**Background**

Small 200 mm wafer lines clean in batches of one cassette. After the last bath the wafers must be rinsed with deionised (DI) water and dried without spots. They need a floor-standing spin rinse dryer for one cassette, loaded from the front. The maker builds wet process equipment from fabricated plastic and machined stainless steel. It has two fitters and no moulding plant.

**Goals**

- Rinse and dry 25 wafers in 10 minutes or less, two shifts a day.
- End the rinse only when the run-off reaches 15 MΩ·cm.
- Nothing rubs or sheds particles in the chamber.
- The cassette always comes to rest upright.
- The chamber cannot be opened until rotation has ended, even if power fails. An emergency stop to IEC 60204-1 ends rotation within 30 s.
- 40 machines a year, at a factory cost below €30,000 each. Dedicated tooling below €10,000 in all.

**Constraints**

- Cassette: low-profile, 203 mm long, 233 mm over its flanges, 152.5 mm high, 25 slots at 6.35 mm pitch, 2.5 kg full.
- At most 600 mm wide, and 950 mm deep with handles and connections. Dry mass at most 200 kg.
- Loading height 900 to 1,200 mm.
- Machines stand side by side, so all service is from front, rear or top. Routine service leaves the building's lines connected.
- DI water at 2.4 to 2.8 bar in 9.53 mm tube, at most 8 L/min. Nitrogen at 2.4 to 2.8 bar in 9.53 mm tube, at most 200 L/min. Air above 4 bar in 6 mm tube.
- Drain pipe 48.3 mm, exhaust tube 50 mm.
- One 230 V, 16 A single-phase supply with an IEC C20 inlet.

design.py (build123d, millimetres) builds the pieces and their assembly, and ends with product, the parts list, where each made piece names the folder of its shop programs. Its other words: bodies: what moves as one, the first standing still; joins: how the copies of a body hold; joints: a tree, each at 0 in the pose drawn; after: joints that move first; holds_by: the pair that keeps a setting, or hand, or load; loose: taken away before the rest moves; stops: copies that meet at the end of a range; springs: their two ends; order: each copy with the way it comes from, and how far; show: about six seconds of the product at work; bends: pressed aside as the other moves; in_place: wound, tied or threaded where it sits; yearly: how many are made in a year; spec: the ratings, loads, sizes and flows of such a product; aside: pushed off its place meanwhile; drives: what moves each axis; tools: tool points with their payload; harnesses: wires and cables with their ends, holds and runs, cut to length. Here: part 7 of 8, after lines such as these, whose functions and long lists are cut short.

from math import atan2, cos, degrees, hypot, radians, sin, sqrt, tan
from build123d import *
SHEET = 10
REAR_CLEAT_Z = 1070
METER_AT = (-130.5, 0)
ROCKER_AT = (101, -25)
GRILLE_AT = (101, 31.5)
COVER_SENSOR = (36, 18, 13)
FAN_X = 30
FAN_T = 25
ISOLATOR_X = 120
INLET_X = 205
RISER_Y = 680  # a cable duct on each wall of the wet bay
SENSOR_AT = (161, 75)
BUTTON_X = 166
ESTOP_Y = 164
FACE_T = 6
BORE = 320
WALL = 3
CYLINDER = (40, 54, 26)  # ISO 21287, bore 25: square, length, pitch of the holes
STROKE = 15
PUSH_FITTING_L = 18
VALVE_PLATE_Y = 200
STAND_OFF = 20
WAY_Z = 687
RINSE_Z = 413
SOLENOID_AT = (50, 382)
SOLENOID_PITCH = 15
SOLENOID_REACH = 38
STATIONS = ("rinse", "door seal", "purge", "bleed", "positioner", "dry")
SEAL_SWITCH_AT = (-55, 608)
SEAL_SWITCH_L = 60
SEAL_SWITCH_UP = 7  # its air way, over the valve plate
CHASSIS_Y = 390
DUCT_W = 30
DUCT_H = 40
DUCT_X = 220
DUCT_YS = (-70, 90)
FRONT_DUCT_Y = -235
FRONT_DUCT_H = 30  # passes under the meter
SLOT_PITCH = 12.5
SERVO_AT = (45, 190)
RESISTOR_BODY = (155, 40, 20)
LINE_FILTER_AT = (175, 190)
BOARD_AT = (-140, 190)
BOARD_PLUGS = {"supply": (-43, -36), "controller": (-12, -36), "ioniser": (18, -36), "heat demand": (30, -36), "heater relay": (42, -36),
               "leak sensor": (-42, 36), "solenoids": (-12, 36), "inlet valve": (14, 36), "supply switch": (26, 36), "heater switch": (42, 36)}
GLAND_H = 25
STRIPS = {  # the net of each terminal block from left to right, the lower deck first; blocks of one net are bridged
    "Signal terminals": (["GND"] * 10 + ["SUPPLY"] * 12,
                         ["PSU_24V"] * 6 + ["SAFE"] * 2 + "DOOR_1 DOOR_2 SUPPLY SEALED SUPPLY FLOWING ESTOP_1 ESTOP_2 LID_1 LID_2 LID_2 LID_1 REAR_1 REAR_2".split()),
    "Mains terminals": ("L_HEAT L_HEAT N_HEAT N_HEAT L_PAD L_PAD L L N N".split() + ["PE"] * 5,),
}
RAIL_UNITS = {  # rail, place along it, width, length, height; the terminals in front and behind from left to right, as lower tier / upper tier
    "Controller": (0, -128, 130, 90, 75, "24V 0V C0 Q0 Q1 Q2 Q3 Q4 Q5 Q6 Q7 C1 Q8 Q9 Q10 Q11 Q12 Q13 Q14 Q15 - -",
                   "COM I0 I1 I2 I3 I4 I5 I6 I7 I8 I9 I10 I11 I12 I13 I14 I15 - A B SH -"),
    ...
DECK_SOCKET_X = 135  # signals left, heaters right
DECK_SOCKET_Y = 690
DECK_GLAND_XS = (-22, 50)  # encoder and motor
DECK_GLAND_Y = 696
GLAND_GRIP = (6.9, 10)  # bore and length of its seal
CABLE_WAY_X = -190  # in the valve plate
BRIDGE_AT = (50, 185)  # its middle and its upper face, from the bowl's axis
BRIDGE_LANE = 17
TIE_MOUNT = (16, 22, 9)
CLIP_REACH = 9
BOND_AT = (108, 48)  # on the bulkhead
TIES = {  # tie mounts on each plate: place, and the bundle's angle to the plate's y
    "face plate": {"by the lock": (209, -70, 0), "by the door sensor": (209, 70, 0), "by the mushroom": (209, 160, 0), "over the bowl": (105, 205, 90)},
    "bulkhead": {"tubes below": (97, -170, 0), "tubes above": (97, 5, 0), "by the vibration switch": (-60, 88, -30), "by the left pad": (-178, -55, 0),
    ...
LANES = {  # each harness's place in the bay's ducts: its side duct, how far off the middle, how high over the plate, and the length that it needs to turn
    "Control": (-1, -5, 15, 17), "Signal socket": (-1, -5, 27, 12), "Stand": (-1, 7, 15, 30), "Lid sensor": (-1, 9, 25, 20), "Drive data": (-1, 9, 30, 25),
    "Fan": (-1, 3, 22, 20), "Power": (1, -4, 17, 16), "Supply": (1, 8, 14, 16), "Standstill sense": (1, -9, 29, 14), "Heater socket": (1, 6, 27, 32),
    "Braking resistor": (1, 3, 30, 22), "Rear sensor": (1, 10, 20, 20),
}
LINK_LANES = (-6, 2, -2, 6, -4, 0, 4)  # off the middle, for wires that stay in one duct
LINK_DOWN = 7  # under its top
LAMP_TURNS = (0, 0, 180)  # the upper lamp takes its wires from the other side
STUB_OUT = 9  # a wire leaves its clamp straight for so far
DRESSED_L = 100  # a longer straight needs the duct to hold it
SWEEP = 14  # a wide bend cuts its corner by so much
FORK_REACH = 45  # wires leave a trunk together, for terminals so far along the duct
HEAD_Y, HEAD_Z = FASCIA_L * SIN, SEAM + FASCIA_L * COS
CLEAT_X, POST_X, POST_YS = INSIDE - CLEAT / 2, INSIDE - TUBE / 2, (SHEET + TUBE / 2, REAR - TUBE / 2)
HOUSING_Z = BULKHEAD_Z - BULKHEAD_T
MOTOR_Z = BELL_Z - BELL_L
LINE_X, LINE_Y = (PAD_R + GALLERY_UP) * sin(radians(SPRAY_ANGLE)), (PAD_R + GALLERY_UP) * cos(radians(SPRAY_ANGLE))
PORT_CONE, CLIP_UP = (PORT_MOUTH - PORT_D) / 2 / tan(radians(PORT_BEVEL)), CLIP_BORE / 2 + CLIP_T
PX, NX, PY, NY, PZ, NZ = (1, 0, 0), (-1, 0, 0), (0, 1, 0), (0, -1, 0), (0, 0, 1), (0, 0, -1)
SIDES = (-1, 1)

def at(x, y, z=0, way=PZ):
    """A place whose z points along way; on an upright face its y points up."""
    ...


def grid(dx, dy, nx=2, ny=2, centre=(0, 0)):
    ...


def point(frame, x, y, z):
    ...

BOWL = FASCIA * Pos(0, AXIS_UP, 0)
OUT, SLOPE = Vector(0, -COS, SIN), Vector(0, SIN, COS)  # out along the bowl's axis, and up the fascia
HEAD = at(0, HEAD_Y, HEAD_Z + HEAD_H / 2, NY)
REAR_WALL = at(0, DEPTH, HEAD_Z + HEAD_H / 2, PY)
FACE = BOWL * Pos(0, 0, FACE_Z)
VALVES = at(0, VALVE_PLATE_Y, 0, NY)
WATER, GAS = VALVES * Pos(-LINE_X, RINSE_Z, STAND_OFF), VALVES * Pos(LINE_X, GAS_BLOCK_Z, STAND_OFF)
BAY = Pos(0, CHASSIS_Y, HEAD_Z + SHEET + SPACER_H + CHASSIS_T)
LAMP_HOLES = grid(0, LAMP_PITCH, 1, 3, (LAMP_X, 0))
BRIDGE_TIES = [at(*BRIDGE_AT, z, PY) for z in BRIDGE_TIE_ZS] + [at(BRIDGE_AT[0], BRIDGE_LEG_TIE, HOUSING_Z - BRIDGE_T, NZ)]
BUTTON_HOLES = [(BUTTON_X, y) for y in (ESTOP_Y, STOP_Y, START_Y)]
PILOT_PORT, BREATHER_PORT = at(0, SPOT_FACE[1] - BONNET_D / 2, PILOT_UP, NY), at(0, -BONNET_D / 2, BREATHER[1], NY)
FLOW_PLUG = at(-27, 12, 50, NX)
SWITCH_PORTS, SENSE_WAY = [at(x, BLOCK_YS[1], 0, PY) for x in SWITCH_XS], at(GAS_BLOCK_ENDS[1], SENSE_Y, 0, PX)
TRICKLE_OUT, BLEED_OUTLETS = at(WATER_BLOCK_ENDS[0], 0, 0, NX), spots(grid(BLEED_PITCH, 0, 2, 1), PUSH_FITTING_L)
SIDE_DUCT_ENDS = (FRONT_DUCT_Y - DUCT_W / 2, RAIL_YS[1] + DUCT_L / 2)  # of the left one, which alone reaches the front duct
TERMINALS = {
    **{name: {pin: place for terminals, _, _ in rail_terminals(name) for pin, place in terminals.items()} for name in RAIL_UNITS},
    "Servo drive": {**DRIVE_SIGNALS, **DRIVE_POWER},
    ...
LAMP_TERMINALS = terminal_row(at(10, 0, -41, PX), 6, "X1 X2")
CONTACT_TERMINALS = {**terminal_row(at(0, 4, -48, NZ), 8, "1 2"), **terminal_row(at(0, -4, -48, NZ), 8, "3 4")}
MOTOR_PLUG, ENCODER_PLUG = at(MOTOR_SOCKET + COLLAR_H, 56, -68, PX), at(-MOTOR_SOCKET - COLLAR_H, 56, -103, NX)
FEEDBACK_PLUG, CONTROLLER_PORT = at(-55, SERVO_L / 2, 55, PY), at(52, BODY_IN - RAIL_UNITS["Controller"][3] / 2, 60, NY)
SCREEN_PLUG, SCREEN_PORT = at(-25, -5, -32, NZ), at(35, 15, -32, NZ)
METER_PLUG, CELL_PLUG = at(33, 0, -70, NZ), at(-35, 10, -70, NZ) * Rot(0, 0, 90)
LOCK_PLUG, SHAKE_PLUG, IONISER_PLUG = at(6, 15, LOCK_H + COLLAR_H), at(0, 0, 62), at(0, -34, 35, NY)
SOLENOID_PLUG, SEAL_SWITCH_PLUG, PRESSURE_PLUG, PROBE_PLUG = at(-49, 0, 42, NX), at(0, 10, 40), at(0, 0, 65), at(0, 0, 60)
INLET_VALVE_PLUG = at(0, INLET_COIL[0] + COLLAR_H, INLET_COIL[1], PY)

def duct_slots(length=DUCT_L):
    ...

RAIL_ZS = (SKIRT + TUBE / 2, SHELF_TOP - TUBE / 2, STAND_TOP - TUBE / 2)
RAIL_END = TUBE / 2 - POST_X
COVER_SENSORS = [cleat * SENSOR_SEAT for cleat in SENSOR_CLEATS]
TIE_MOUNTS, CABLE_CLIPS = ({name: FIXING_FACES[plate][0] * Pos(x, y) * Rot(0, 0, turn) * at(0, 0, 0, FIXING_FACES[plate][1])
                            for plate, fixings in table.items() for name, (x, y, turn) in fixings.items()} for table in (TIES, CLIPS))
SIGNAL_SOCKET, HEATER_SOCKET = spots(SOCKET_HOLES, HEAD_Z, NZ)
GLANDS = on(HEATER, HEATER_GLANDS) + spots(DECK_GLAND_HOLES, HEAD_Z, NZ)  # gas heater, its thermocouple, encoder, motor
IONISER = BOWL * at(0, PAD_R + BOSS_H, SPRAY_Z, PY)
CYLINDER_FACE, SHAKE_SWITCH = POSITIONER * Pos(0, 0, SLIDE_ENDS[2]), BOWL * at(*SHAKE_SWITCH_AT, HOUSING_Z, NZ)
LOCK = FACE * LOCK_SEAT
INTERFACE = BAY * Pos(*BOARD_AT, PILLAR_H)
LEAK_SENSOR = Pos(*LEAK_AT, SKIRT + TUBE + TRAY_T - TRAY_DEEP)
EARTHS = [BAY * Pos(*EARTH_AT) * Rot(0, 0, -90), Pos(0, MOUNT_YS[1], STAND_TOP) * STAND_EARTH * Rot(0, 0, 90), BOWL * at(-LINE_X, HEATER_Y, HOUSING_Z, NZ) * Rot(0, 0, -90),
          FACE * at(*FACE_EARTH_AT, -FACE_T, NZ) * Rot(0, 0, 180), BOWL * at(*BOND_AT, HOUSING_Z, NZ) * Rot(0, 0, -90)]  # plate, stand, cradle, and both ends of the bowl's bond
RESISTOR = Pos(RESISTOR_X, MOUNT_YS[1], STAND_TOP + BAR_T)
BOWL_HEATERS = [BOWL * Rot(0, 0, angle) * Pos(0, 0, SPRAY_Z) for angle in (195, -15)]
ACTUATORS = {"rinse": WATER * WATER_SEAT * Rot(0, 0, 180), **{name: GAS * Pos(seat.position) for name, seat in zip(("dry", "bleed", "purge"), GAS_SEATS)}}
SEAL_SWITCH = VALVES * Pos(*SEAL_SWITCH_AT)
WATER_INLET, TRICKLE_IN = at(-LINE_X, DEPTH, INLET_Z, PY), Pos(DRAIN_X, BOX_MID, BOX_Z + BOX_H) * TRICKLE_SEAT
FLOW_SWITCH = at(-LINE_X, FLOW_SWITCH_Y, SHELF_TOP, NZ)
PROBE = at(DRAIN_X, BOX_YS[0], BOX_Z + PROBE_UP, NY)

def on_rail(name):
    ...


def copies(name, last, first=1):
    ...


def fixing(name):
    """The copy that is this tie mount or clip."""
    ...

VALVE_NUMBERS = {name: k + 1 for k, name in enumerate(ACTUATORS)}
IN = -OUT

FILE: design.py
# ================================================================ wiring
# Supply: 230 V 16 A by the inlet, isolator, main breaker (C16) and line filter to the mains terminals; these feed the 24 V 2.5 A supply and the contactor. All 2.5 mm2, 11 A.
# Contactor: drive breaker (C6), servo drive, motor (4 A); heater breaker (B10), solid-state relays, gas heater (4.3 A) and two bowl heaters (1.3 A each). In the bay 1.5 mm2.
# Mounting plate, stand, cradle and bowl each have an earth wire of 4 mm2 on a screw of its own; 0 V is earthed at one point.
# The servo drive brakes into the resistor on the stand, from top speed in 25 s at rated torque.
#   It holds speed only, at limited torque: it stops the rotor by the encoder's index within the cam's ramp, and the plunger turns it upright.
# PSU_24V goes straight to the safety relay, the door relay and the standstill monitor, and by the rocker switch, as SUPPLY, to controller, touch screen, meter,
#   temperature controller, interface board, fan and sensors (2 A in all). The supply limits its current to what the thinnest core bears.
# Safety relay: both channels run through the emergency stop, both cover sensors and a pole of the rocker switch, and the first through the vibration switch too.
#   It makes a stop of category 1, and resets only if the contactor has dropped.
#   Its instant contacts start the drive's braking, tell the controller, and cut SAFE: all solenoids, the inlet valve, the static eliminator and both heater relays.
#   Its delayed contacts drop the contactor and the drive's torque 30 s later.
# Door relay: each of its two channels runs through one contact of the door sensor and one of the lock's bolt. Its contacts lie in both safe-torque-off inputs
#   of the drive, in series with the safety relay's, and open at once: whatever the controller does, there is torque only with the door shut and the bolt shot.
# Guard lock: the controller draws the bolt through a contact of the standstill monitor, which reads the motor's windings;
#   without mains the rotor coasts behind the locked door. A check valve in the air inlet keeps the door seal full.
# The rotor starts only with the plunger up and the door shut, locked and sealed; seal and lock let go only with the roller in the cam's notch.
# Rinse time counts only while the flow switch is made, and the meter is believed only then and up to 18.3 megohm cm, as a dry cell reads more.
#   3 s without flow at an open rinse valve, or with flow at a shut one, end the recipe with an alarm.
# The encoder goes to the servo drive, the probe to the meter, and the thermocouples of the gas heater and the left bowl heater to the temperature controller.
# Interface board: drives the solenoids, and the static eliminator with the dry valve; reads the leak sensor and both pressure switches.
#   By its relays a leak shuts the inlet valve and the rinse valve, and the gas heater runs only while the dry valve is driven and there is pressure behind it.
# 24 V keeps to the left ducts and the left riser, and mains to the right ones. Each clamp takes one wire.
# No wire crosses a joint. The process module floats on its mounts and slides out: all that goes to it hangs in a slack bow, and parts behind the rear cover.
UNITS = {**{name: on_rail(name) for name in RAIL_UNITS}, "Servo drive": BAY * Pos(*SERVO_AT), "Line filter": BAY * Pos(*LINE_FILTER_AT),
         "Isolator": REAR_WALL * Pos(-ISOLATOR_X, 0, -SHEET), "Mains inlet": REAR_WALL * Pos(-INLET_X, 0),
         "Power switch": HEAD * Pos(*ROCKER_AT), "Buzzer": HEAD * at(*GRILLE_AT, -SHEET, NZ)}
RECEPTACLES = {"Line filter": "spade 6.3", "Mains inlet": "spade 6.3", "Power switch": "spade 4.8", "Buzzer": "spade 2.8"}  # fully insulated; all other units take ferrules
CROSS_DUCTS = dict(zip([CHASSIS_Y + y for y in (FRONT_DUCT_Y, *DUCT_YS)], ["Front duct-1", *copies("Wire duct", 2)]))
SIDE_DUCTS = {-DUCT_X: "Signal duct-1", DUCT_X: "Side duct-1"}
BAY_Z, DECK_Z, MOUTH_Y = BAY.position.Z, HEAD_Z + SHEET, CHASSIS_Y + SIDE_DUCT_ENDS[1]
TAKEN = set()  # clamps that have their wire
PLATE_BUILT, MODULE_BUILT, MODULE_IN, BAY_BUILT, PANEL_IN = "Board screw-1", "Contact block-1", "Gas riser tube-1", "Inlet screw-1", "Panel screw-1"  # steps of the order
SENSOR_COLOURS = dict(zip("1234", ("brown", "white", "blue", "black")))  # by pin, IEC 60947-5-2
CORE_COLOURS = ("white", "brown", "green", "yellow", "grey", "pink", "blue", "red", "black", "violet", "grey-pink")  # DIN 47100
MAINS_COLOURS, THERMOCOUPLE_COLOURS = ("brown", "blue", "green-yellow"), ("green", "white")  # type K, IEC 60584-3

class Loom:
    """Gathers one harness."""

    def __init__(self, name, after):
        self.ends, self.holds, self.runs, self.wires, self.cables = {}, {}, [], [], []
        self.harness = {"name": name, "after": after, "ends": self.ends, "holds": self.holds, "runs": self.runs, "wires": self.wires, "cables": self.cables}
        self.lane = LANES.get(name)
        self.approach = {}  # ends whose wires go into a cross duct, and the points that lead them to its slot
        self.swept = set()  # those of them whose cable needs a wide bend
        self.groups = {}  # terminals whose wires share a slot

    def end(self, name, copy, by, place, exit=None, **more):
        """A plug, lead or fitting that comes off along the place's z; exit is the way of an angled plug's cable."""
        out = place.z_axis.direction
        angled = {} if exit is None else {"exit": list(exit), "row": list(out.cross(Vector(exit)))}
        self.ends[name] = {"on": copy, "by": by, "at": list(place.position), "out": list(out), "row": list(place.x_axis.direction), **angled, **more}
        return name

    def single_ends(self, name, copy, by, places, **more):
        """Wires that go side by side to these terminals."""
        middle = sum((place.position for place in places.values()), Vector()) / len(places)
        return self.end(name, copy, by, Location(middle, tuple(next(iter(places.values())).orientation)), pins={pin: list(place.position) for pin, place in places.items()}, **more)

    def clamps(self, name, unit, pins, **more):
        TAKEN.update((unit, pin) for pin in pins.split())
        return self.single_ends(name, f"{unit}-1", RECEPTACLES.get(unit, "ferrule"), {pin: UNITS[unit] * TERMINALS[unit][pin] for pin in pins.split()}, **more)

    def ducted(self, name, unit, pins, **more):
        """Clamps that face a cross duct."""
        end = self.ends[self.clamps(name, unit, pins, **more)]
        self.approach[name] = [Vector(end["at"]) + Vector(end["out"]) * STUB_OUT * (2 if unit in RECEPTACLES else 1)]
        return name

    def landing(self, name, nets, **more):
        """The neighbouring signal terminals that take a cable's cores from behind."""
        blocks, nets = sum(STRIPS["Signal terminals"], []), nets.split()
        first = next(k for k in range(len(blocks)) if blocks[k:k + len(nets)] == nets)
        return self.ducted(name, "Signal terminals", " ".join(f"{first + k + 1}b" for k in range(len(nets))), **more)

    def board_plug(self, plug, **more):
        """From the front row the wires arch over the board's edge to the duct."""
        ref, (x, y) = f"J{list(BOARD_PLUGS).index(plug) + 1}", BOARD_PLUGS[plug]
        self.ends[ref] = {"board": "Interface board-1", "ref": ref, "keyed": "coding pins", **more}
        if y < 0:
            slot = nearest_slot(BOARD_AT[0] + x) - BOARD_AT[0]
            self.approach[ref] = places(INTERFACE, (x, y, 42), (slot, y - 26, 42), (slot, y - 26, 12))
        return ref

    def lug(self, name, number, copy, **more):
        return self.end(name, copy, "ring M5", EARTHS[number - 1] * at(22, 0, 3, PX), drawn=f"Earth lug-{number}", **more)

    def hold(self, name, where, along, **more):
        self.holds[name] = {"at": list(where), "along": list(Vector(along).normalized()), **more}
        return name

    def tie(self, name, d, aside=0, **more):
        """A tie round a bundle so thick, on the mount of that name."""
        return self.hold(name, point(TIE_MOUNTS[name], aside, 0, TIE_MOUNT[2] + d / 2), TIE_MOUNTS[name].y_axis.direction, tie=fixing(name), **more)

    def clip(self, name, **more):
        return self.hold(name, point(CABLE_CLIPS[name], CLIP_REACH, 0, CLIP_UP), CABLE_CLIPS[name].y_axis.direction, by=fixing(name), **more)

    def bridge(self, number, lane, d):
        place = BOWL * BRIDGE_TIES[number - 1]
        return self.hold(f"bridge {number}", point(place, 0, 0, d / 2) + Vector(lane * BRIDGE_LANE, 0, 0), place.y_axis.direction, tie="Loom bridge-1")

    def gland(self, number):
        place = GLANDS[number - 1]
        return self.hold(f"gland {number}", point(place, 0, 0, GLAND_H - GLAND_GRIP[1] / 2), place.z_axis.direction, by=f"Cable gland-{number}")

    def run(self, *way, **more):
        """Ends and holds in turn, each followed by its free length, if it has one, and by the points that lead to the next."""
        via = []
        for step, following in zip(way, way[1:] + (0,)):
            via.append(step if isinstance(step, (str, int)) else list(step))
            via += [0] * (isinstance(step, str) and not isinstance(following, int))
        self.runs.append({"via": via, **more})

    def dress(self, *way, **more):
        self.run(*way, dressed=True, **more)

    def lay(self, duct, *way, **more):
        self.run(*way, **{"in": duct}, **more)

    def terminal(self, name, net):
        """Unit and terminal, or end and pin, and the cross duct that it faces; a strip gives its next free clamp of the net."""
        unit, _, pin = name.partition(".")
        if unit in self.ends:
            return unit, pin, nearest_duct(self.approach[unit][-1]) if unit in self.approach else None
        if not pin:
            blocks = [k + 1 for k, block_net in enumerate(sum(STRIPS[unit], [])) if block_net in net.split(">")]
            pin = next(f"{k}{end}" for end in "ba" for k in blocks if (unit, f"{k}{end}") not in TAKEN)
        assert (unit, pin) not in TAKEN, f"a second wire in {unit}.{pin}"
        return unit, pin, nearest_duct((UNITS[unit] * TERMINALS[unit][pin]).position)

    def group(self, unit, pin):
        """Wires from the trunk to one tier of a unit pass the nearest slot together."""
        if unit in self.ends:
            return unit
        x, y, z = (UNITS[unit] * TERMINALS[unit][pin]).position
        name, pins = self.groups.setdefault((unit, nearest_slot(x), round(y), round(z)), (f"{unit} group {len(self.groups) + 1}", []))
        pins.append(pin)
        return self.ducted(name, unit, " ".join(pins))

    def link(self, terminals, y):
        """Two terminals at the same cross duct are joined the short way, over the trunk."""
        ends = [unit if unit in self.ends else self.ducted(f"{unit} {pin}", unit, pin) for unit, pin, _ in terminals]
        out, back = [self.approach[end] if end == unit else self.approach.pop(end) for end, (unit, *_) in zip(ends, terminals)]
        lasts = out[-1], back[-1]
        lanes = [y + LINK_LANES[len(self.runs) % len(LINK_LANES)]] * 2
        if abs(lasts[0].X - lasts[1].X) < DUCT_W:  # too near to turn along the duct
            lanes = [y + (1 if last.Y > y else -1) * max(LINK_LANES) for last in lasts]
        up = (FRONT_DUCT_H if y == min(CROSS_DUCTS) else DUCT_H) - LINK_DOWN
        self.in_bay(ends[0], *out, *[through_slot(last, lane, up) for last, lane in zip(lasts, lanes)], *reversed(back), ends[1])
        return ends

    def wire(self, mm2, amps, *wires):
        """Single wires of one size: net, from, to. Their colours are those of IEC 60204-1."""
        for net, *names in wires:
            colour = {"L": "brown", "N": "light blue", "PE": "green-yellow", "GND": "blue-white", "MOTOR": "black"}.get(net.split(">")[-1].split("_")[0], "dark blue")
            terminals = [self.terminal(name, net) for name in names]
            units, pins, (duct, other) = zip(*terminals)
            ends = self.link(terminals, duct) if duct and duct == other else map(self.group, units, pins)
            self.wires.append([net, *[f"{end}.{pin}" for end, pin in zip(ends, pins)], f"{mm2} mm2 {colour}", amps])

    def feed(self, strip, net, mm2, loads):
        """A wire from the strip to each terminal, with its amps."""
        for terminal, amps in loads.items():
            self.wire(mm2, amps, (net, strip, terminal))

    def cable(self, kind, first, second, nets, amps, colours=CORE_COLOURS, pins=(None, None)):
        """A core for each net, on the ends' pins in their order unless others are given; SCREEN is the braid."""
        nets = nets.split()
        pins = [given or self.ends[end].get("pins") or range(1, len(nets) + 1) for end, given in zip((first, second), pins)]
        cores = [[net, str(a), str(b), "screen" if "SCREEN" in net else colours[k], 0 if net == "PE" or "SCREEN" in net else amps]
                 for k, (net, a, b) in enumerate(zip(nets, *pins))]
        self.cables.append({"kind": kind, "from": first, "to": second, "cores": cores})

    def cordset(self, first, pins, second, nets, amps, second_pins=None):
        """A sensor cable; pins are those of its unit."""
        colours = [SENSOR_COLOURS[pin] for pin in pins] if len(pins) <= len(SENSOR_COLOURS) else CORE_COLOURS
        self.cable(f"{len(pins)}x{0.14 if 'reed' in first else 0.25} PUR cable", first, second, nets, amps, colours, (pins, second_pins))

    def tube(self, material, name, first, second, **more):
        """A 4 mm tube between two fittings, each a copy and its mouth; more holds for the first. Gives the names of its ends."""
        ends = self.end(f"{name} feed", first[0], "fitting", first[1], **more), self.end(name, second[0], "fitting", second[1])
        self.cables.append({"kind": f"{material} hose 4x2.5", "d": 4, "from": ends[0], "to": ends[1]})
        return ends

    def stubs(self, y):
        """For each end beside this cross duct, the way from the harness's lane through a slot to it; the one next to the side duct comes first."""
        side, off, up, _ = self.lane
        ends = {name: way for name, way in self.approach.items() if y == nearest_duct(way[-1])}
        lane = y + (off if sum(1 if way[-1].Y < y else -1 for way in ends.values()) >= 0 else -off)  # away from its terminals, for room to turn
        stubs = []
        for name, way in ends.items():
            corner = through_slot(way[-1], lane, up)
            bend = [corner + Vector(side * SWEEP, 0, 0), corner + (way[-1] - corner).normalized() * SWEEP] if name in self.swept else [corner]
            stubs.append([*bend, *reversed(way), name])
        return sorted(stubs, key=lambda stub: -side * stub[0].X)

    def in_side_duct(self, y):
        side, off, up, _ = self.lane
        return Vector(side * (DUCT_X + off), y, BAY_Z + up)

    def in_bay(self, *way, **more):
        """A long run that keeps mostly to one of the bay's ducts lies in it; any other is dressed by hand."""
        known = {name: node["at"] for name, node in {**self.ends, **self.holds}.items() if "at" in node}
        points = [Vector(known[step] if isinstance(step, str) else step) for step in way if not isinstance(step, str) or step in known]
        legs = [((b - a).length, ducts_at(a) & ducts_at(b)) for a, b in zip(points, points[1:])]
        length, ducts = max(legs)
        if ducts and length > max(DRESSED_L, sum(leg for leg, _ in legs) / 2):
            self.lay(min(ducts), *way, **more)
        else:
            self.dress(*way, **more)

    def fork(self, way, where, along):
        name = self.hold(f"fork {len(self.holds) + 1}", where, along)
        if way:
            self.in_bay(*way, name)
        return [name]

    def comb(self, *way, **more):
        """Lays the trunk forward along the side duct and into each cross duct, and a branch to each end. way leads into the side duct's rear mouth."""
        side, *_, turn = self.lane
        rows, way = [stubs for y in sorted(CROSS_DUCTS, reverse=True) for stubs in [self.stubs(y)] if stubs], list(way)
        for stubs in rows:
            corner = self.in_side_duct(stubs[0][0].Y)
            if way and stubs is not rows[-1]:
                way = self.fork(way, corner + Vector(0, turn, 0), PY)
            if not way and len(stubs) == 1:
                way = [*reversed(stubs[0]), corner]
                continue
            trunk, served = way and [*way, corner], None
            for stub in stubs:
                if stub is not stubs[-1] and (served is None or abs(stub[0].X - served) > FORK_REACH):
                    trunk, served = self.fork(trunk, stub[0] + Vector(side * turn, 0, 0), PX), stub[0].X
                    way = way or [*trunk, corner]
                self.in_bay(*trunk, *stub, **more)


def ducts_at(p):
    return {duct for middles, across in ((CROSS_DUCTS, p.Y), (SIDE_DUCTS, p.X)) for middle, duct in middles.items() if abs(across - middle) < DUCT_W / 2 and p.Y < MOUTH_Y}


def nearest_slot(x):
    return min((slot for slot, _ in duct_slots()), key=lambda slot: abs(slot - x))


def nearest_duct(p):
    return min(CROSS_DUCTS, key=lambda y: abs(y - p.Y))


def through_slot(p, lane, up):
    """Where a wire from p meets this lane of the cross duct, straight through the nearest slot."""
    slant = (nearest_slot(p.X) - p.X) / (abs(nearest_duct(p) - p.Y) - DUCT_W / 2 + 1)
    return Vector(p.X + slant * abs(lane - p.Y), lane, BAY_Z + up)


def places(frame, *points):
    return [point(frame, *p) for p in points]


def socket_pins(cables):
    """The cores of these cables take a socket's pins in turn; an earth core takes its leading contact."""
    numbers = iter(range(1, 100))
    return {name: ["PE" if net == "PE" else str(next(numbers)) for net in cable[1].split()] for name, cable in cables.items()}


def solenoid_outlet(station):
    x, z = grid(SOLENOID_PITCH, 0, len(STATIONS), 1, SOLENOID_AT)[STATIONS.index(station)]
    return "Solenoid bank-1", VALVES * at(x, z + SOLENOID_REACH, STAND_OFF, PY)


def push_in(copy, port):
    return copy, port * Pos(0, 0, PUSH_FITTING_L)


MODULE_SIGNALS = {  # each unit's pins, their nets, amps
    "emergency stop": ("1234", "SUPPLY ESTOP_1 CHANNEL_2 ESTOP_2", 0.05), "stop": ("12", "SUPPLY STOP", 0.01), "start": ("34", "SUPPLY START", 0.01),
    "door sensor": ("1234", "GUARD_1 DOOR_1 GUARD_2 DOOR_2", 0.05), "guard lock": ("123456", "DOOR_1 BOLT_1 DOOR_2 BOLT_2 UNLOCK GND", 0.17),
    "ioniser": ("13", "SAFE DRY_COIL", 0.13), "vibration switch": ("1234", "SUPPLY REAR_1 GND STEADY", 0.05),
    "upper reed": ("13", "SUPPLY PLUNGER_UP", 0.01), "lower reed": ("13", "SUPPLY PLUNGER_DOWN", 0.01),
}
THERMOCOUPLE = "2x0.22 screened thermocouple cable PTFE"
MODULE_HEATERS = {  # cable, nets, amps, colours. The thermocouples share the heaters' plug, on type K contacts: no heater can be plugged in without its sensor
    "gas heater": ("3x1 silicone cable", "L_GAS N_HEAT PE", 4.3, MAINS_COLOURS),
    "left pad": ("2x0.75 PTFE cable", "L_PAD N_HEAT", 1.3, MAINS_COLOURS), "right pad": ("2x0.75 PTFE cable", "L_PAD N_HEAT", 1.3, MAINS_COLOURS),
    "gas thermocouple": ("2x0.75 screened thermocouple cable silicone", "GAS_TC+ GAS_TC- SCREEN", 0, THERMOCOUPLE_COLOURS),
    "pad thermocouple": (THERMOCOUPLE, "PAD_TC+ PAD_TC- SCREEN", 0, THERMOCOUPLE_COLOURS),
}
SIGNAL_PINS, HEATER_PINS = socket_pins(MODULE_SIGNALS), socket_pins(MODULE_HEATERS)
SOCKET_BACK = at(0, 0, -SHEET, NZ)


# ---------------------------------------------------------------- on the mounting plate, wired on the bench
def wire_power():
    loom = Loom("Power", PLATE_BUILT)
    loom.lug("plate", 1, "Mounting plate-1")
    loom.approach["plate"] = places(EARTHS[0], (30, 0, 3), (48, 3, 17))
    for k, line in enumerate("LN"):
        fed, load, heat_fed, heat_load = 2 * k + 1, 2 * k + 2, 2 * k + 5, 2 * k + 6
        loom.feed("Mains terminals", line, 2.5, {f"Line filter.{line}2": 11, f"Contactor.{heat_fed}": 7, f"Contactor.{fed}": 4, f"Power supply.{line}": 0.4})
        loom.wire(2.5, 4, (f"{line}_DRIVE_ON", f"Contactor.{load}", f"Drive breaker.{fed}"))
        loom.wire(2.5, 7, (f"{line}_HEAT_ON", f"Contactor.{heat_load}", f"Heater breaker.{fed}"))
        loom.wire(1.5, 4, (f"{line}_DRIVE", f"Drive breaker.{load}", f"Servo drive.{line}"))
        loom.wire(1.5, 7, (f"{line}_HEAT", f"Heater breaker.{load}", "Mains terminals"))
    loom.feed("Mains terminals", "L_HEAT", 1.5, {"Gas heater relay.L1": 4.3, "Bowl heater relay.L1": 2.6})
    loom.wire(1.5, 2.6, ("L_PAD", "Bowl heater relay.T1", "Mains terminals"))
    loom.feed("Mains terminals", "PE", 2.5, {"Servo drive.PE": 0, "Power supply.PE": 0})
    loom.wire(4, 0, ("PE", "Mains terminals", "plate.1"))
    loom.wire(1.5, 0, ("GND>PE", "Signal terminals", "Mains terminals"))
    loom.comb()
    return loom


def wire_standstill_sense():
    loom = Loom("Standstill sense", PLATE_BUILT)
    loom.ducted("drive", "Servo drive", "U2 V2 W2")
    loom.ducted("monitor", "Standstill monitor", "U V W")
    loom.wire(1, 0.01, *[(f"MOTOR_{phase}", f"drive.{phase}2", f"monitor.{phase}") for phase in "UVW"])
    loom.comb(cover="twisted")
    return loom


def wire_drive_data():
    loom = Loom("Drive data", PLATE_BUILT)
    loom.cable("2x0.14 screened twisted pair", loom.ducted("controller", "Controller", "A B SH"), loom.ducted("drive", "Servo drive", "A B SH"), "RS485_A RS485_B SCREEN", 0.05)
    loom.swept.update(loom.ends)
    loom.comb()
    return loom


def panel_tails(loom):
    """They rise from the front duct, and are pushed on from above once the control panel is in."""
    before, behind, low = CHASSIS_Y + FRONT_DUCT_Y - DUCT_W / 2, CHASSIS_Y + FRONT_DUCT_Y + DUCT_W / 2, BAY_Z + FRONT_DUCT_H / 2
    screen, meter = HEAD * SCREEN_PLUG, HEAD * Pos(*METER_AT) * METER_PLUG
    loom.end("screen", "Touch screen-1", "pluggable 3.81 2", screen, NZ, after=PANEL_IN)
    loom.approach["screen"] = [Vector(screen.position.X, before - 13, low)]
    loom.end("meter", "Resistivity meter-1", "pluggable 3.81 4", meter, after=PANEL_IN)
    loom.approach["meter"] = [Vector(meter.position.X, behind + 10, meter.position.Z), Vector(-6 * SLOT_PITCH, behind + 10, low)]
    loom.clamps("rocker", "Power switch", "1 2 3 4 X", after=PANEL_IN)
    loom.approach["rocker"] = [Vector(ROCKER_AT[0], before - 9, UNITS["Power switch"].position.Z), Vector(9 * SLOT_PITCH, before - 9, low)]
    loom.clamps("buzzer", "Buzzer", "1 2", after=PANEL_IN)
    loom.approach["buzzer"] = [Vector(GRILLE_AT[0], before - 6, UNITS["Buzzer"].position.Z), Vector(6 * SLOT_PITCH, before - 10, low)]
    for name, hole, slot, turn in zip(("green", "amber", "alarm"), LAMP_HOLES, (14, 15, 10), LAMP_TURNS):
        lamp = HEAD * Pos(*hole) * Rot(0, 0, turn)
        _, y, z = loom.ends[loom.single_ends(name, f"{name.title()} lamp-1", "ferrule", {pin: lamp * place for pin, place in LAMP_TERMINALS.items()}, after=PANEL_IN)]["at"]
        loom.approach[name] = [Vector(slot * SLOT_PITCH, y, height) for height in ([z] if name == "green" else [z, low])]


def wire_control():
    loom = Loom("Control", PLATE_BUILT)
    panel_tails(loom)
    for plug in ("supply", "controller", "heat demand", "heater relay"):
        loom.board_plug(plug)
    strip = "Signal terminals"
    # 24 V
    loom.feed(strip, "SUPPLY", 0.5, {"J1.1": 0.8, "Servo drive.RC": 0.01, "Controller.24V": 0.25, "Controller.C1": 0.3, "Temperature controller.24V": 0.12,
                                     "Door relay.33": 0.01, "Standstill monitor.23": 0.01, "screen.1": 0.3, "meter.1": 0.13, "meter.3": 0.01})
    loom.feed(strip, "GND", 0.5, {"J1.2": 0.8, "Servo drive.COM": 0.05, "Contactor.A2": 0.2, "Controller.0V": 0.25, "Temperature controller.0V": 0.15, "Safety relay.A2": 0.12,
                                  "Door relay.A2": 0.08, "Standstill monitor.A2": 0.1, "screen.2": 0.3, "meter.2": 0.13,
                                  **dict.fromkeys(("rocker.X", "buzzer.2", "green.X2", "amber.X2", "alarm.X2"), 0.02)})
    loom.feed(strip, "PSU_24V", 0.5, {"Contactor.21": 0.02, "Safety relay.A1": 0.12, "Safety relay.37": 0.2, "Safety relay.47": 0.02, "Safety relay.57": 0.02,
                                      "Door relay.A1": 0.08, "Standstill monitor.A1": 0.1})
    loom.wire(0.75, 2.5, ("PSU_24V", "Power supply.P1", strip), ("GND", "Power supply.M1", strip))
    loom.wire(0.75, 2, ("PSU_24V", strip, "rocker.1"), ("SUPPLY", "rocker.2", strip))
    # safety relay, door relay and standstill monitor
    loom.wire(0.5, 0.7, ("+24V", "J1.3", "Safety relay.13"), ("SAFE", "Safety relay.14", strip))
    loom.feed(strip, "SAFE", 0.5, {"J1.4": 0.65, "Temperature controller.VO": 0.03, "Controller.I2": 0.01})
    loom.wire(0.5, 0.05, ("REAR_2", strip, "rocker.3"), ("ROCKER_2", "rocker.4", "Safety relay.S22"), ("DROPPED", "Contactor.22", "Safety relay.S34"),
              ("DELAYED_1", "Safety relay.48", "Door relay.13"), ("STO_1", "Door relay.14", "Servo drive.STO1"),
              ("DELAYED_2", "Safety relay.58", "Door relay.23"), ("STO_2", "Door relay.24", "Servo drive.STO2"),
              ("RUN", "Controller.Q13", "Safety relay.23"), ("ENABLE", "Safety relay.24", "Servo drive.EN"))
    loom.wire(0.5, 0.2, ("CONTACTOR", "Safety relay.38", "Contactor.A1"), ("OPEN_DOOR", "Controller.Q12", "Standstill monitor.13"))
    # controller
    channels = "SEAL RINSE PURGE BLEED DRY PLUNGER RELEASE".split()
    board = {"+24V": "C0", "GND": "COM", **{net: f"Q{k}" for k, net in enumerate(channels)}, "NO_LEAK": "I9", "GAS_OK": "I10", "PRESSURE": "I11"}
    loom.wire(0.5, 0.05, *[(net, f"Controller.{pin}", f"J2.{k + 1}") for k, (net, pin) in enumerate(board.items())])
    loom.wire(0.5, 0.01, ("DOOR_SHUT", "Door relay.34", "Controller.I3"), ("WATER_PURE", "meter.4", "Controller.I6"), ("READY", "Servo drive.RDY", "Controller.I12"),
              ("STILL", "Standstill monitor.24", "Controller.I13"), ("SEALED", strip, "Controller.I4"), ("FLOWING", strip, "Controller.I5"),
              ("WARM_UP", "Controller.Q7", "Temperature controller.RUN"))
    loom.wire(0.5, 0.02, ("GREEN", "Controller.Q8", "green.X1"), ("AMBER", "Controller.Q9", "amber.X1"), ("ALARM", "Controller.Q10", "alarm.X1"), ("BUZZER", "Controller.Q11", "buzzer.1"))
    # heater relays
    loom.wire(0.5, 0.02, ("DEMAND", "Temperature controller.O1", "J4.1"), ("DEMAND_RETURN", "Temperature controller.R1", "J4.2"),
              ("HEAT", "J5.1", "Gas heater relay.A1"), ("DEMAND_RETURN", "J5.2", "Gas heater relay.A2"),
              ("PAD_DEMAND", "Temperature controller.O2", "Bowl heater relay.A1"), ("PAD_RETURN", "Temperature controller.R2", "Bowl heater relay.A2"))
    loom.comb()
    return loom


# ---------------------------------------------------------------- in the bay, once the plate is in
def wire_supply():
    """The unfiltered mains, in a lane of its own."""
    loom = Loom("Supply", BAY_BUILT)
    for name, unit, pins in (("inlet", "Mains inlet", "L N"), ("inlet earth", "Mains inlet", "PE"), ("isolator in", "Isolator", "1 3"), ("isolator out", "Isolator", "2 4"),
                             ("filter", "Line filter", "L PE N")):
        loom.clamps(name, unit, pins)
    for line, fed, load in (("L", 1, 2), ("N", 3, 4)):
        loom.wire(2.5, 11, (f"{line}_INLET", f"inlet.{line}", f"isolator in.{fed}"), (f"{line}_ISOLATED", f"isolator out.{load}", f"Main breaker.{fed}"),
                  (f"{line}_FUSED", f"Main breaker.{load}", f"filter.{line}"))
    loom.feed("Mains terminals", "PE", 2.5, {"inlet earth.PE": 0, "filter.PE": 0})
    mouth = loom.hold("mouth", loom.in_side_duct(MOUTH_Y + 12), PY)
    loom.dress("inlet", *places(BAY, (205, 292, 54), (170, 293, 73)), "isolator in", cover="sleeve")  # live with the isolator off
    loom.dress("inlet earth", *places(BAY, (205, 285, 64), (228, 255, 64), (228, 248, 14)), mouth)
    loom.dress("isolator out", *places(BAY, (180, 293, 43), (212, 275, 43), (228, 250, 14)), mouth)
    loom.dress("filter", *places(BAY, (179, 267, 26), (226, 267, 14)), mouth)
    loom.comb(mouth)
    return loom


def wire_signal_socket():
    """Crimped into the insert on the bench, which then snaps into its housing from above."""
    loom = Loom("Signal socket", BAY_BUILT)
    loom.end("socket", "Deck-1", "heavy-duty 42", SIGNAL_SOCKET * SOCKET_BACK, drawn="Signal socket-1", amps=10)
    loom.board_plug("ioniser")
    goes_to = {"START": "Controller.I0", "STOP": "Controller.I1", "PLUNGER_UP": "Controller.I7", "PLUNGER_DOWN": "Controller.I8", "UNLOCK": "Standstill monitor.14",
               "STEADY": "Safety relay.S12", "CHANNEL_2": "Safety relay.S21", "SAFE": "J3.1", "DRY_COIL": "J3.2",
               "GUARD_1": "Door relay.S11", "BOLT_1": "Door relay.S12", "GUARD_2": "Door relay.S21", "BOLT_2": "Door relay.S22"}
    for name, (_, nets, amps) in MODULE_SIGNALS.items():
        loom.wire(0.5, amps, *[(net, f"socket.{pin}", goes_to.get(net, "Signal terminals")) for net, pin in zip(nets.split(), SIGNAL_PINS[name])])
    loom.comb("socket", *places(SIGNAL_SOCKET * SOCKET_BACK, (0, 0, 32), (-45, -40, 32)), loom.in_side_duct(MOUTH_Y + 35))
    return loom


def wire_heater_socket():
    loom = Loom("Heater socket", BAY_BUILT)
    loom.end("socket", "Deck-1", "heavy-duty 18", HEATER_SOCKET * SOCKET_BACK, drawn="Heater socket-1", amps=16)
    inputs = iter(("P1 M1 S1", "P2 M2 S2"))
    for name, (kind, nets, amps, colours) in MODULE_HEATERS.items():
        if "thermocouple" in name:
            loom.cable(THERMOCOUPLE, "socket", loom.ducted(name, "Temperature controller", next(inputs)), nets, amps, colours, (HEATER_PINS[name], None))
            loom.swept.add(name)
            continue
        for net, pin in zip(nets.split(), HEATER_PINS[name]):
            loom.wire(1.5, amps * (net != "PE"), (net, f"socket.{pin}", "Gas heater relay.T1" if net == "L_GAS" else "Mains terminals"))
    loom.comb("socket", *places(HEATER_SOCKET * SOCKET_BACK, (0, 0, 28), (60, -22, 24)), loom.in_side_duct(MOUTH_Y + 35))
    return loom


def wire_screen_data():
    loom = Loom("Screen data", PANEL_IN)
    ends = loom.end("screen", "Touch screen-1", "RJ45", HEAD * SCREEN_PORT), loom.end("controller", "Controller-1", "RJ45", UNITS["Controller"] * CONTROLLER_PORT)
    loom.cables.append({"kind": "Cat6 screened patch cable", "d": 4.5, "from": ends[0], "to": ends[1]})
    loom.run("screen", 150, "controller")
    return loom


def wire_fan():
    loom, nets = Loom("Fan", BAY_BUILT), "GND SUPPLY"
    loom.end("fan", "Fan-1", "lead", REAR_WALL * at(40 - FAN_X, -25, -SHEET - FAN_T / 2, PX))
    loom.cable("2x0.25 cable", "fan", loom.landing("terminals", nets), nets, 0.08, ("black", "red"))
    (stub,), slot = loom.stubs(max(CROSS_DUCTS)), -6 * SLOT_PITCH
    loom.dress("fan", *places(BAY, (-72, 327, 25), (-72, 285, CLIP_UP)), loom.clip("fan clip"),
               *places(BAY, (-72, 230, CLIP_UP), (slot, 180, loom.lane[2])), (slot, stub[0].Y, stub[0].Z), *stub)
    return loom


def wire_cover_sensor(name, number, nets):
    loom = Loom(name, BAY_BUILT)
    loom.end("sensor", f"Cover sensor-{number}", "lead", COVER_SENSORS[number - 1] * at(COVER_SENSOR[0] / 2, 0, COVER_SENSOR[2] / 2, PX))
    loom.cable("4x0.25 PUR cable", "sensor", loom.landing("terminals", nets), nets, 0.05, list(SENSOR_COLOURS.values()))
    return loom, Vector(loom.ends["sensor"]["at"])


def wire_lid_sensor():
    loom, lead = wire_cover_sensor("Lid sensor", 1, "ESTOP_1 ESTOP_2 LID_1 LID_2")
    mouth = loom.in_side_duct(MOUTH_Y + 25)
    loom.comb("sensor", (lead.X, mouth.Y, lead.Z), mouth)
    return loom


def wire_rear_sensor():
    """Its jacket is rated for the mains wires that it passes."""
    loom, lead = wire_cover_sensor("Rear sensor", 2, "LID_2 LID_1 REAR_1 REAR_2")
    head, slot = loom.tie("right riser head", 4.8, -3), REAR_CLEAT_Z + 11 * SLOT_PITCH
    x, y, _ = loom.holds[head]["at"]
    loom.dress("sensor", (lead.X, lead.Y, slot), (x - 6, y + 3, slot + 3), head)
    loom.comb(head, (x, y, BAY_Z + loom.lane[2]), loom.in_side_duct(MOUTH_Y + 20))
    return loom


def wire_braking_resistor():
    loom = Loom("Braking resistor", BAY_BUILT)
    loom.end("resistor", "Braking resistor-1", "lead", RESISTOR * at(RESISTOR_BODY[0] / 2, 10, 12, PX))
    loom.cable("3x0.75 PTFE cable 600 V", "resistor", loom.ducted("drive", "Servo drive", "B1 B2 BE"), "BRAKE_1 BRAKE_2 PE", 1.5, ("brown", "black", "green-yellow"))
    foot, head = loom.tie("right riser foot", 5), loom.tie("right riser head", 5, 3)
    x, y, _ = loom.holds[head]["at"]
    loom.dress("resistor", *places(RESISTOR, (108, 10, 12), (108, 70, 12)), (x, RISER_Y, RESISTOR.position.Z + 30), foot)
    loom.lay("Wire duct-4", foot, head)
    loom.swept.add("drive")
    loom.comb(head, (x, y, BAY_Z + loom.lane[2]), loom.in_side_duct(MOUTH_Y + 20))
    return loom


def wire_motor():
    """Threaded up through its gland, bare end first. Its screen is clamped all round in the plug, and shares a twin ferrule with the earth core at the drive."""
    loom = Loom("Motor", BAY_BUILT)
    loom.end("motor", "Motor case-1", "M17 4", BOWL * Pos(0, 0, MOTOR_Z) * MOTOR_PLUG)
    loom.cable("4x0.75 screened servo cable 600 V", loom.clamps("drive", "Servo drive", "U V W ME"), "motor", "MOTOR_U MOTOR_V MOTOR_W PE", 4,
               ("brown", "black", "grey", "green-yellow"))
    loom.run("drive", 120, loom.gland(4), 330, (DECK_GLAND_XS[1], DECK_GLAND_Y, 1180), (120, 680, 1060), "motor")
    return loom


def wire_encoder():
    loom = Loom("Encoder", BAY_BUILT)
    loom.end("drive", "Servo drive-1", "Micro-Fit 2x6", UNITS["Servo drive"] * FEEDBACK_PLUG, fitted_in_place=True)
    loom.end("encoder", "Motor case-1", "M17 12", BOWL * Pos(0, 0, MOTOR_Z) * ENCODER_PLUG)
    loom.cable("12x0.14 screened twisted pair cable", "drive", "encoder", "ENC_5V ENC_0V ENC_A+ ENC_A- ENC_B+ ENC_B- ENC_Z+ ENC_Z- HALL_1 HALL_2 HALL_3 SCREEN", 0.15)
    loom.run("drive", 125, loom.gland(3), 350, (DECK_GLAND_XS[0], DECK_GLAND_Y, 1180), (-120, 700, 1060), "encoder")
    return loom

# ---------------------------------------------------------------- on the stand
def wire_stand():
    """Plugged and tied while the stand is open on all sides. Its bare ends are threaded up the left riser when the electrics are in."""
    loom, later = Loom("Stand", "Air supply tube-1"), {"after": BAY_BUILT}
    plug = {name: loom.board_plug(name, fitted_in_place=True, **later) for name, (x, y) in BOARD_PLUGS.items() if y > 0}
    loom.end("solenoids", "Solenoid bank-1", "D-sub 15", VALVES * Pos(*SOLENOID_AT) * SOLENOID_PLUG)
    loom.cable("9x0.14 screened cable", "solenoids", plug["solenoids"], "NO_LEAK SEAL_COIL RINSE_COIL PURGE_COIL BLEED_COIL DRY_COIL PLUNGER_COIL RELEASE_COIL SAFE SCREEN>GND", 0.2)
    loom.cordset(loom.end("leak sensor", "Leak sensor-1", "lead", LEAK_SENSOR * Pos(0, 0, 13)), "134", plug["leak sensor"], "+24V GND SENSOR", 0.03)
    loom.cordset(loom.end("inlet valve", "Inlet valve-1", "M12 4", WATER_INLET * INLET_VALVE_PLUG, NX), "43", plug["inlet valve"], "NO_LEAK GND", 0.21)
    for k, (name, nets) in enumerate((("supply switch", "+24V GAS_OK"), ("heater switch", "SAFE PRESSURE"))):
        loom.end(name, f"Pressure switch-{k + 1}", "M12 4", GAS * SWITCH_PORTS[k] * PRESSURE_PLUG, keyed="marker sleeves; the shorter branch reaches only its own switch")
        loom.cordset(name, "14", plug[name], nets, 0.02)
    loom.end("seal switch", "Seal pressure switch-1", "M8 3", SEAL_SWITCH * SEAL_SWITCH_PLUG, PZ)
    loom.end("flow switch", "Flow switch-1", "M8 3", FLOW_SWITCH * FLOW_PLUG, PY)
    for name, nets in (("seal switch", "SUPPLY SEALED"), ("flow switch", "SUPPLY FLOWING")):
        loom.cordset(name, "14", loom.landing(f"{name} terminals", nets, **later), nets, 0.01)
    loom.end("probe", "Resistivity probe-1", "M12 5", PROBE * PROBE_PLUG)
    cell = HEAD * Pos(*METER_AT) * CELL_PLUG
    loom.end("meter", "Resistivity meter-1", "pluggable 3.81 5", cell, NX, fitted_in_place=True, after=PANEL_IN)
    loom.cable("4x0.25 screened cable", "probe", "meter", "CELL_1 CELL_2 PT1000_1 PT1000_2 SCREEN", 0.01)
    loom.lug("stand", 2, "Mount bar-2")
    loom.lug("cradle", 3, "Bulkhead-1", after=MODULE_IN)
    loom.ducted("stand earth", "Mains terminals", "11b", **later)
    loom.ducted("cradle earth", "Mains terminals", "12b", **later)
    loom.wire(4, 0, ("PE", "stand earth.11b", "stand.1"), ("PE", "cradle earth.12b", "cradle.1"))

    # in the bay
    head, foot = loom.tie("left riser head", 18, **later), loom.tie("left riser foot", 18, **later)
    over = loom.hold("over the deck", (-DUCT_X, RISER_Y, DECK_Z + 8), PZ)
    arch = loom.hold("arch", (6 - DUCT_X, RISER_Y - 4, BAY_Z + 55), (0.4, -0.3, 1))
    mouth = loom.hold("mouth", loom.in_side_duct(MOUTH_Y - 25), PY)
    loom.run(head, 63, over, 59, arch)
    for name, length in zip(plug.values(), (85, 115, 130, 140, 150)):
        loom.run(arch, length, name)
    loom.run(over, 105, mouth)
    rise = point(cell, 0, 0, 6)
    loom.lay("Signal duct-1", mouth, point(BAY, -DUCT_X - 9, DUCT_YS[1], 7), (-DUCT_X - 9, rise.Y, BAY_Z + 7), (-DUCT_X - 5, rise.Y, rise.Z), "meter")
    loom.comb(mouth)
    # down the riser, to the earth screws, and down the rear post
    under = loom.hold("under the riser", (3 - DUCT_X, RISER_Y - 1, 840), PZ)
    loom.lay("Wire duct-3", head, foot)
    loom.run(foot, 46, under)
    loom.dress(under, (-205, 670, 800), *places(EARTHS[1], (70, 0, 3)), "stand")
    loom.run(under, 265, (-180, 640, 830), (-180, 560, 890), loom.clip("left cheek rear", after=MODULE_IN))
    loom.dress("left cheek rear", loom.clip("left cheek front", after=MODULE_IN), *places(BOWL, (-191, -162, -345), (-162, -25, -355), (-LINE_X, -25, -329)), "cradle")
    loom.dress(under, (-208, 680, 780), (-208, 680, 700), (-207, POST_YS[1], 620), loom.tie("post above", 7), loom.tie("post below", 7), (-207, POST_YS[1], 266), "inlet valve")
    loom.dress("post below", (-207, POST_YS[1], 185), (-190, 560, 185), "flow switch")
    # along the stand's duct, and behind the valve plate to the probe
    x, z = RAIL_END + DUCT_H / 2 + 1, RAIL_ZS[2]
    duct_end = loom.hold("duct end", (x, 365, z), PY)
    loom.lay("Stand duct-1", under, (x, 668, 800), (x, 668, z), duct_end)
    loom.dress(duct_end, (x, 325, z), (x, 310, 690), (-170, 222, 620), loom.tie("probe above", 5.3), (-170, 222, 440), loom.tie("probe below", 5.3),
               (-60, 222, 284), point(PROBE, 0, 0, 165), "probe")
    # on the valve plate
    front = loom.hold("through the plate", point(VALVES, CABLE_WAY_X, WAY_Z, 12), PY)
    loom.dress(duct_end, (x, 330, z), (CABLE_WAY_X, 250, WAY_Z), front, cover="spiral")
    loom.run(front, 180, point(VALVES, -135, 655, 48), loom.tie("over the tee", 10))
    loom.dress("over the tee", loom.tie("under the tee", 10))
    loom.run("under the tee", 125, "solenoids")
    loom.dress("under the tee", loom.clip("leak sensor clip"), "leak sensor")
    loom.dress(front, *places(VALVES, (CABLE_WAY_X, WAY_Z, 35), (-155, 728, 16)), loom.tie("top left", 8.7), loom.tie("top right", 7))
    loom.dress("top left", point(VALVES, SEAL_SWITCH_AT[0], 728, 45), "seal switch")
    for name, port in zip(("supply switch", "heater switch"), SWITCH_PORTS):
        loom.dress("top right", point(VALVES, (GAS * port).position.X, 728, STAND_OFF), name)
    return loom


def pipe_pilot_air():
    loom = Loom("Pilot air", "Bonnet screw-1")
    for name, length in (("rinse", 215), ("purge", 115), ("bleed", 95), ("dry", 115)):
        feed, valve = loom.tube("PU", name, solenoid_outlet(name), push_in(f"Push fitting-{VALVE_NUMBERS[name] + 3}", ACTUATORS[name] * PILOT_PORT))
        loom.run(feed, length, valve)
    feed, switch = loom.tube("PU", "seal switch", solenoid_outlet("door seal"), ("Seal pressure switch-1", SEAL_SWITCH * at(0, -SEAL_SWITCH_L / 2, SEAL_SWITCH_UP, NY)))
    loom.run(feed, 205, point(SEAL_SWITCH, 0, -105, SEAL_SWITCH_UP), switch)
    return loom


def pipe_trickle():
    loom = Loom("Trickle", "Valve plate screw-4")
    feed, drain = loom.tube("PFA", "trickle", push_in("Trickle restrictor-1", WATER * TRICKLE_OUT), push_in("Push fitting-8", TRICKLE_IN))
    loom.run(feed, 440, (-POST_X, VALVE_PLATE_Y + 20, RINSE_Z + 10), point(TRICKLE_IN, -40, -40, 70), drain)
    return loom


# ---------------------------------------------------------------- on the process module, fitted on the bench
def wire_module_signals():
    loom = Loom("Module signals", MODULE_BUILT)
    loom.end("plug", "Signal socket-1", "heavy-duty 42", SIGNAL_SOCKET, amps=10, fitted_in_place=True, after=BAY_BUILT, keyed="its insert")
    for k, name in enumerate(("emergency stop", "stop", "start")):
        block_place = FACE * Pos(*BUTTON_HOLES[k], -FACE_T)
        loom.single_ends(name, f"Contact block-{k + 1}", "ferrule", {pin: block_place * CONTACT_TERMINALS[pin] for pin in MODULE_SIGNALS[name][0]})
    loom.end("door sensor", "Door sensor-1", "lead", FACE * at(*SENSOR_AT, -40, NZ))
    loom.end("guard lock", "Guard lock-1", "M12 8", LOCK * LOCK_PLUG, -LOCK.y_axis.direction)
    loom.end("ioniser", "Static eliminator-1", "M12 4", IONISER * IONISER_PLUG)
    loom.end("vibration switch", "Vibration switch-1", "M12 4", SHAKE_SWITCH * SHAKE_PLUG, SLOPE)
    for name, side in zip(("lower reed", "upper reed"), SIDES):
        loom.end(name, "Stop cylinder-1", "lead", CYLINDER_FACE * Pos(CYLINDER[0] / 2 - 1, side * 4.5, CYLINDER[1] / 2 + side * STROKE / 2 + 11))
    for name, (pins, nets, amps) in MODULE_SIGNALS.items():
        loom.cordset(name, pins, "plug", nets, amps, SIGNAL_PINS[name])
    # up the face plate's edge and back along the bridge
    ties = [loom.tie(name, d) for name, d in zip(TIES["face plate"], (7, 10, 11.5, 11.5))]
    bridge = [loom.bridge(number, 0, d) for number, d in ((1, 14), (2, 14), (3, 15))]
    loom.dress("start", *places(BOWL, (166, -187, -105), (188, -125, -100), (209, -120, -30)), ties[0])
    loom.dress("stop", *places(BOWL, (166, -138, -92), (205, -118, -88), (209, -115, -30)), ties[0])
    loom.dress("guard lock", *places(BOWL, (200, -20, -75), (209, 30, -31)), ties[1])
    loom.dress("door sensor", *places(BOWL, (*SENSOR_AT, -75), (205, 90, -72), (209, 125, -32)), ties[2])
    loom.dress("emergency stop", *places(BOWL, (BUTTON_X, ESTOP_Y, -95), (135, 195, -95), (95, 195, -50), (52, 192, -50)), bridge[0])
    loom.dress(*ties[:3], point(BOWL, 209, 205, -32), ties[3], point(BOWL, BRIDGE_AT[0], 200, -34), *bridge)
    loom.dress("ioniser", bridge[2])
    # the units behind the bulkhead join, and all hang in a bow to the deck
    tail = loom.hold("tail", point(BOWL, 35, 192, -365), IN - Vector(0.5, 0, 0))
    loom.dress(bridge[2], tail)
    side = loom.hold("side branch", point(BOWL, -35, 150, -350), SLOPE)
    loom.dress("vibration switch", *places(BOWL, (-108, 45, -405), (-80, 53, -340)), loom.tie("by the vibration switch", 4.8), side, point(BOWL, -25, 192, -352), tail)
    for name, x in (("lower reed", -40), ("upper reed", -34)):
        loom.dress(name, Vector(loom.ends[name]["at"]) + SLOPE * (50 if name == "lower reed" else 35), *places(BOWL, (x, 150, -420), (x, 118, -375), (-36, 122, -350)), side)
    loom.run(tail, 385, (-60, 580, 1150), (-DECK_SOCKET_X, 660, 1140), "plug", cover="braid")
    return loom


def wire_module_heaters():
    loom = Loom("Module heaters", MODULE_BUILT)
    loom.end("plug", "Heater socket-1", "heavy-duty 18", HEATER_SOCKET, amps=16, fitted_in_place=True, after=BAY_BUILT, keyed="its insert")
    for name, k, z in (("left pad", 0, -97), ("pad thermocouple", 0, -83), ("right pad", 1, -97)):
        loom.end(name, f"Bowl heater-{k + 1}", "lead", BOWL_HEATERS[k] * at(BORE / 2 + WALL + 7, SIDES[k] * 12, z, (NY, PY)[k]))
    for name, gland in zip(("gas heater", "gas thermocouple"), GLANDS):
        loom.end(name, "Gas heater-1", "ferrule", gland * Pos(0, 0, -10), pitch=3)
    for name, (kind, nets, amps, colours) in MODULE_HEATERS.items():
        loom.cable(kind, name, "plug", nets, amps, colours, (None, HEATER_PINS[name]))
    # over the bulkhead's shoulders, across its keel and back along the right cheek
    left, right, cheek = loom.tie("by the left pad", 8.3), loom.tie("by the right pad", 5.6), loom.tie("right cheek front", 10.7)
    loom.dress("left pad", *places(BOWL, (-180, 14, -259), (-180, 14, -342)), left)
    loom.dress("pad thermocouple", *places(BOWL, (-182, 20, -245), (-180, 20, -346)), left)
    loom.dress("right pad", *places(BOWL, (180, 14, -259), (182, 14, -342)), right, point(BOWL, 182, -170, -338), cheek)
    loom.dress(left, point(BOWL, -178, -130, -339), loom.tie("keel left", 8.3), loom.tie("keel middle", 8.3),
               *places(BOWL, (55, -130, -339), (90, -148, -356), (164, -168, -344), (181, -167, -359)), cheek, loom.tie("right cheek rear", 10.7))
    tail = loom.hold("tail", (172, 575, 945), (0, 1, 1.2))
    loom.run("right cheek rear", 140, tail)
    loom.run("gas heater", 25, loom.gland(1), 96, tail)
    loom.run("gas thermocouple", 25, loom.gland(2), 80, tail)
    loom.run(tail, 355, (165, 610, 1060), (DECK_SOCKET_X, DECK_SOCKET_Y, 1140), "plug", cover="braid")
    return loom


def wire_bowl_bond():
    loom = Loom("Bowl bond", MODULE_BUILT)
    loom.lug("bowl", 4, "Face plate-1")
    loom.lug("cradle", 5, "Bulkhead-1")
    loom.wire(4, 0, ("PE", "bowl.1", "cradle.1"))
    *along, leg = [loom.bridge(number, 1, 4.2) for number in (1, 2, 3, 4)]
    x, y = BRIDGE_AT[0] + BRIDGE_LANE, BRIDGE_AT[1] + 3
    loom.dress("bowl", *places(BOWL, (130, 205, -20), (120, y, -45), (x, y, -50)), *along, point(BOWL, x, y + 3, HOUSING_Z - 9), leg,
               *places(BOWL, (x, 118, -331), (BOND_AT[0], 88, -331)), "cradle")
    return loom
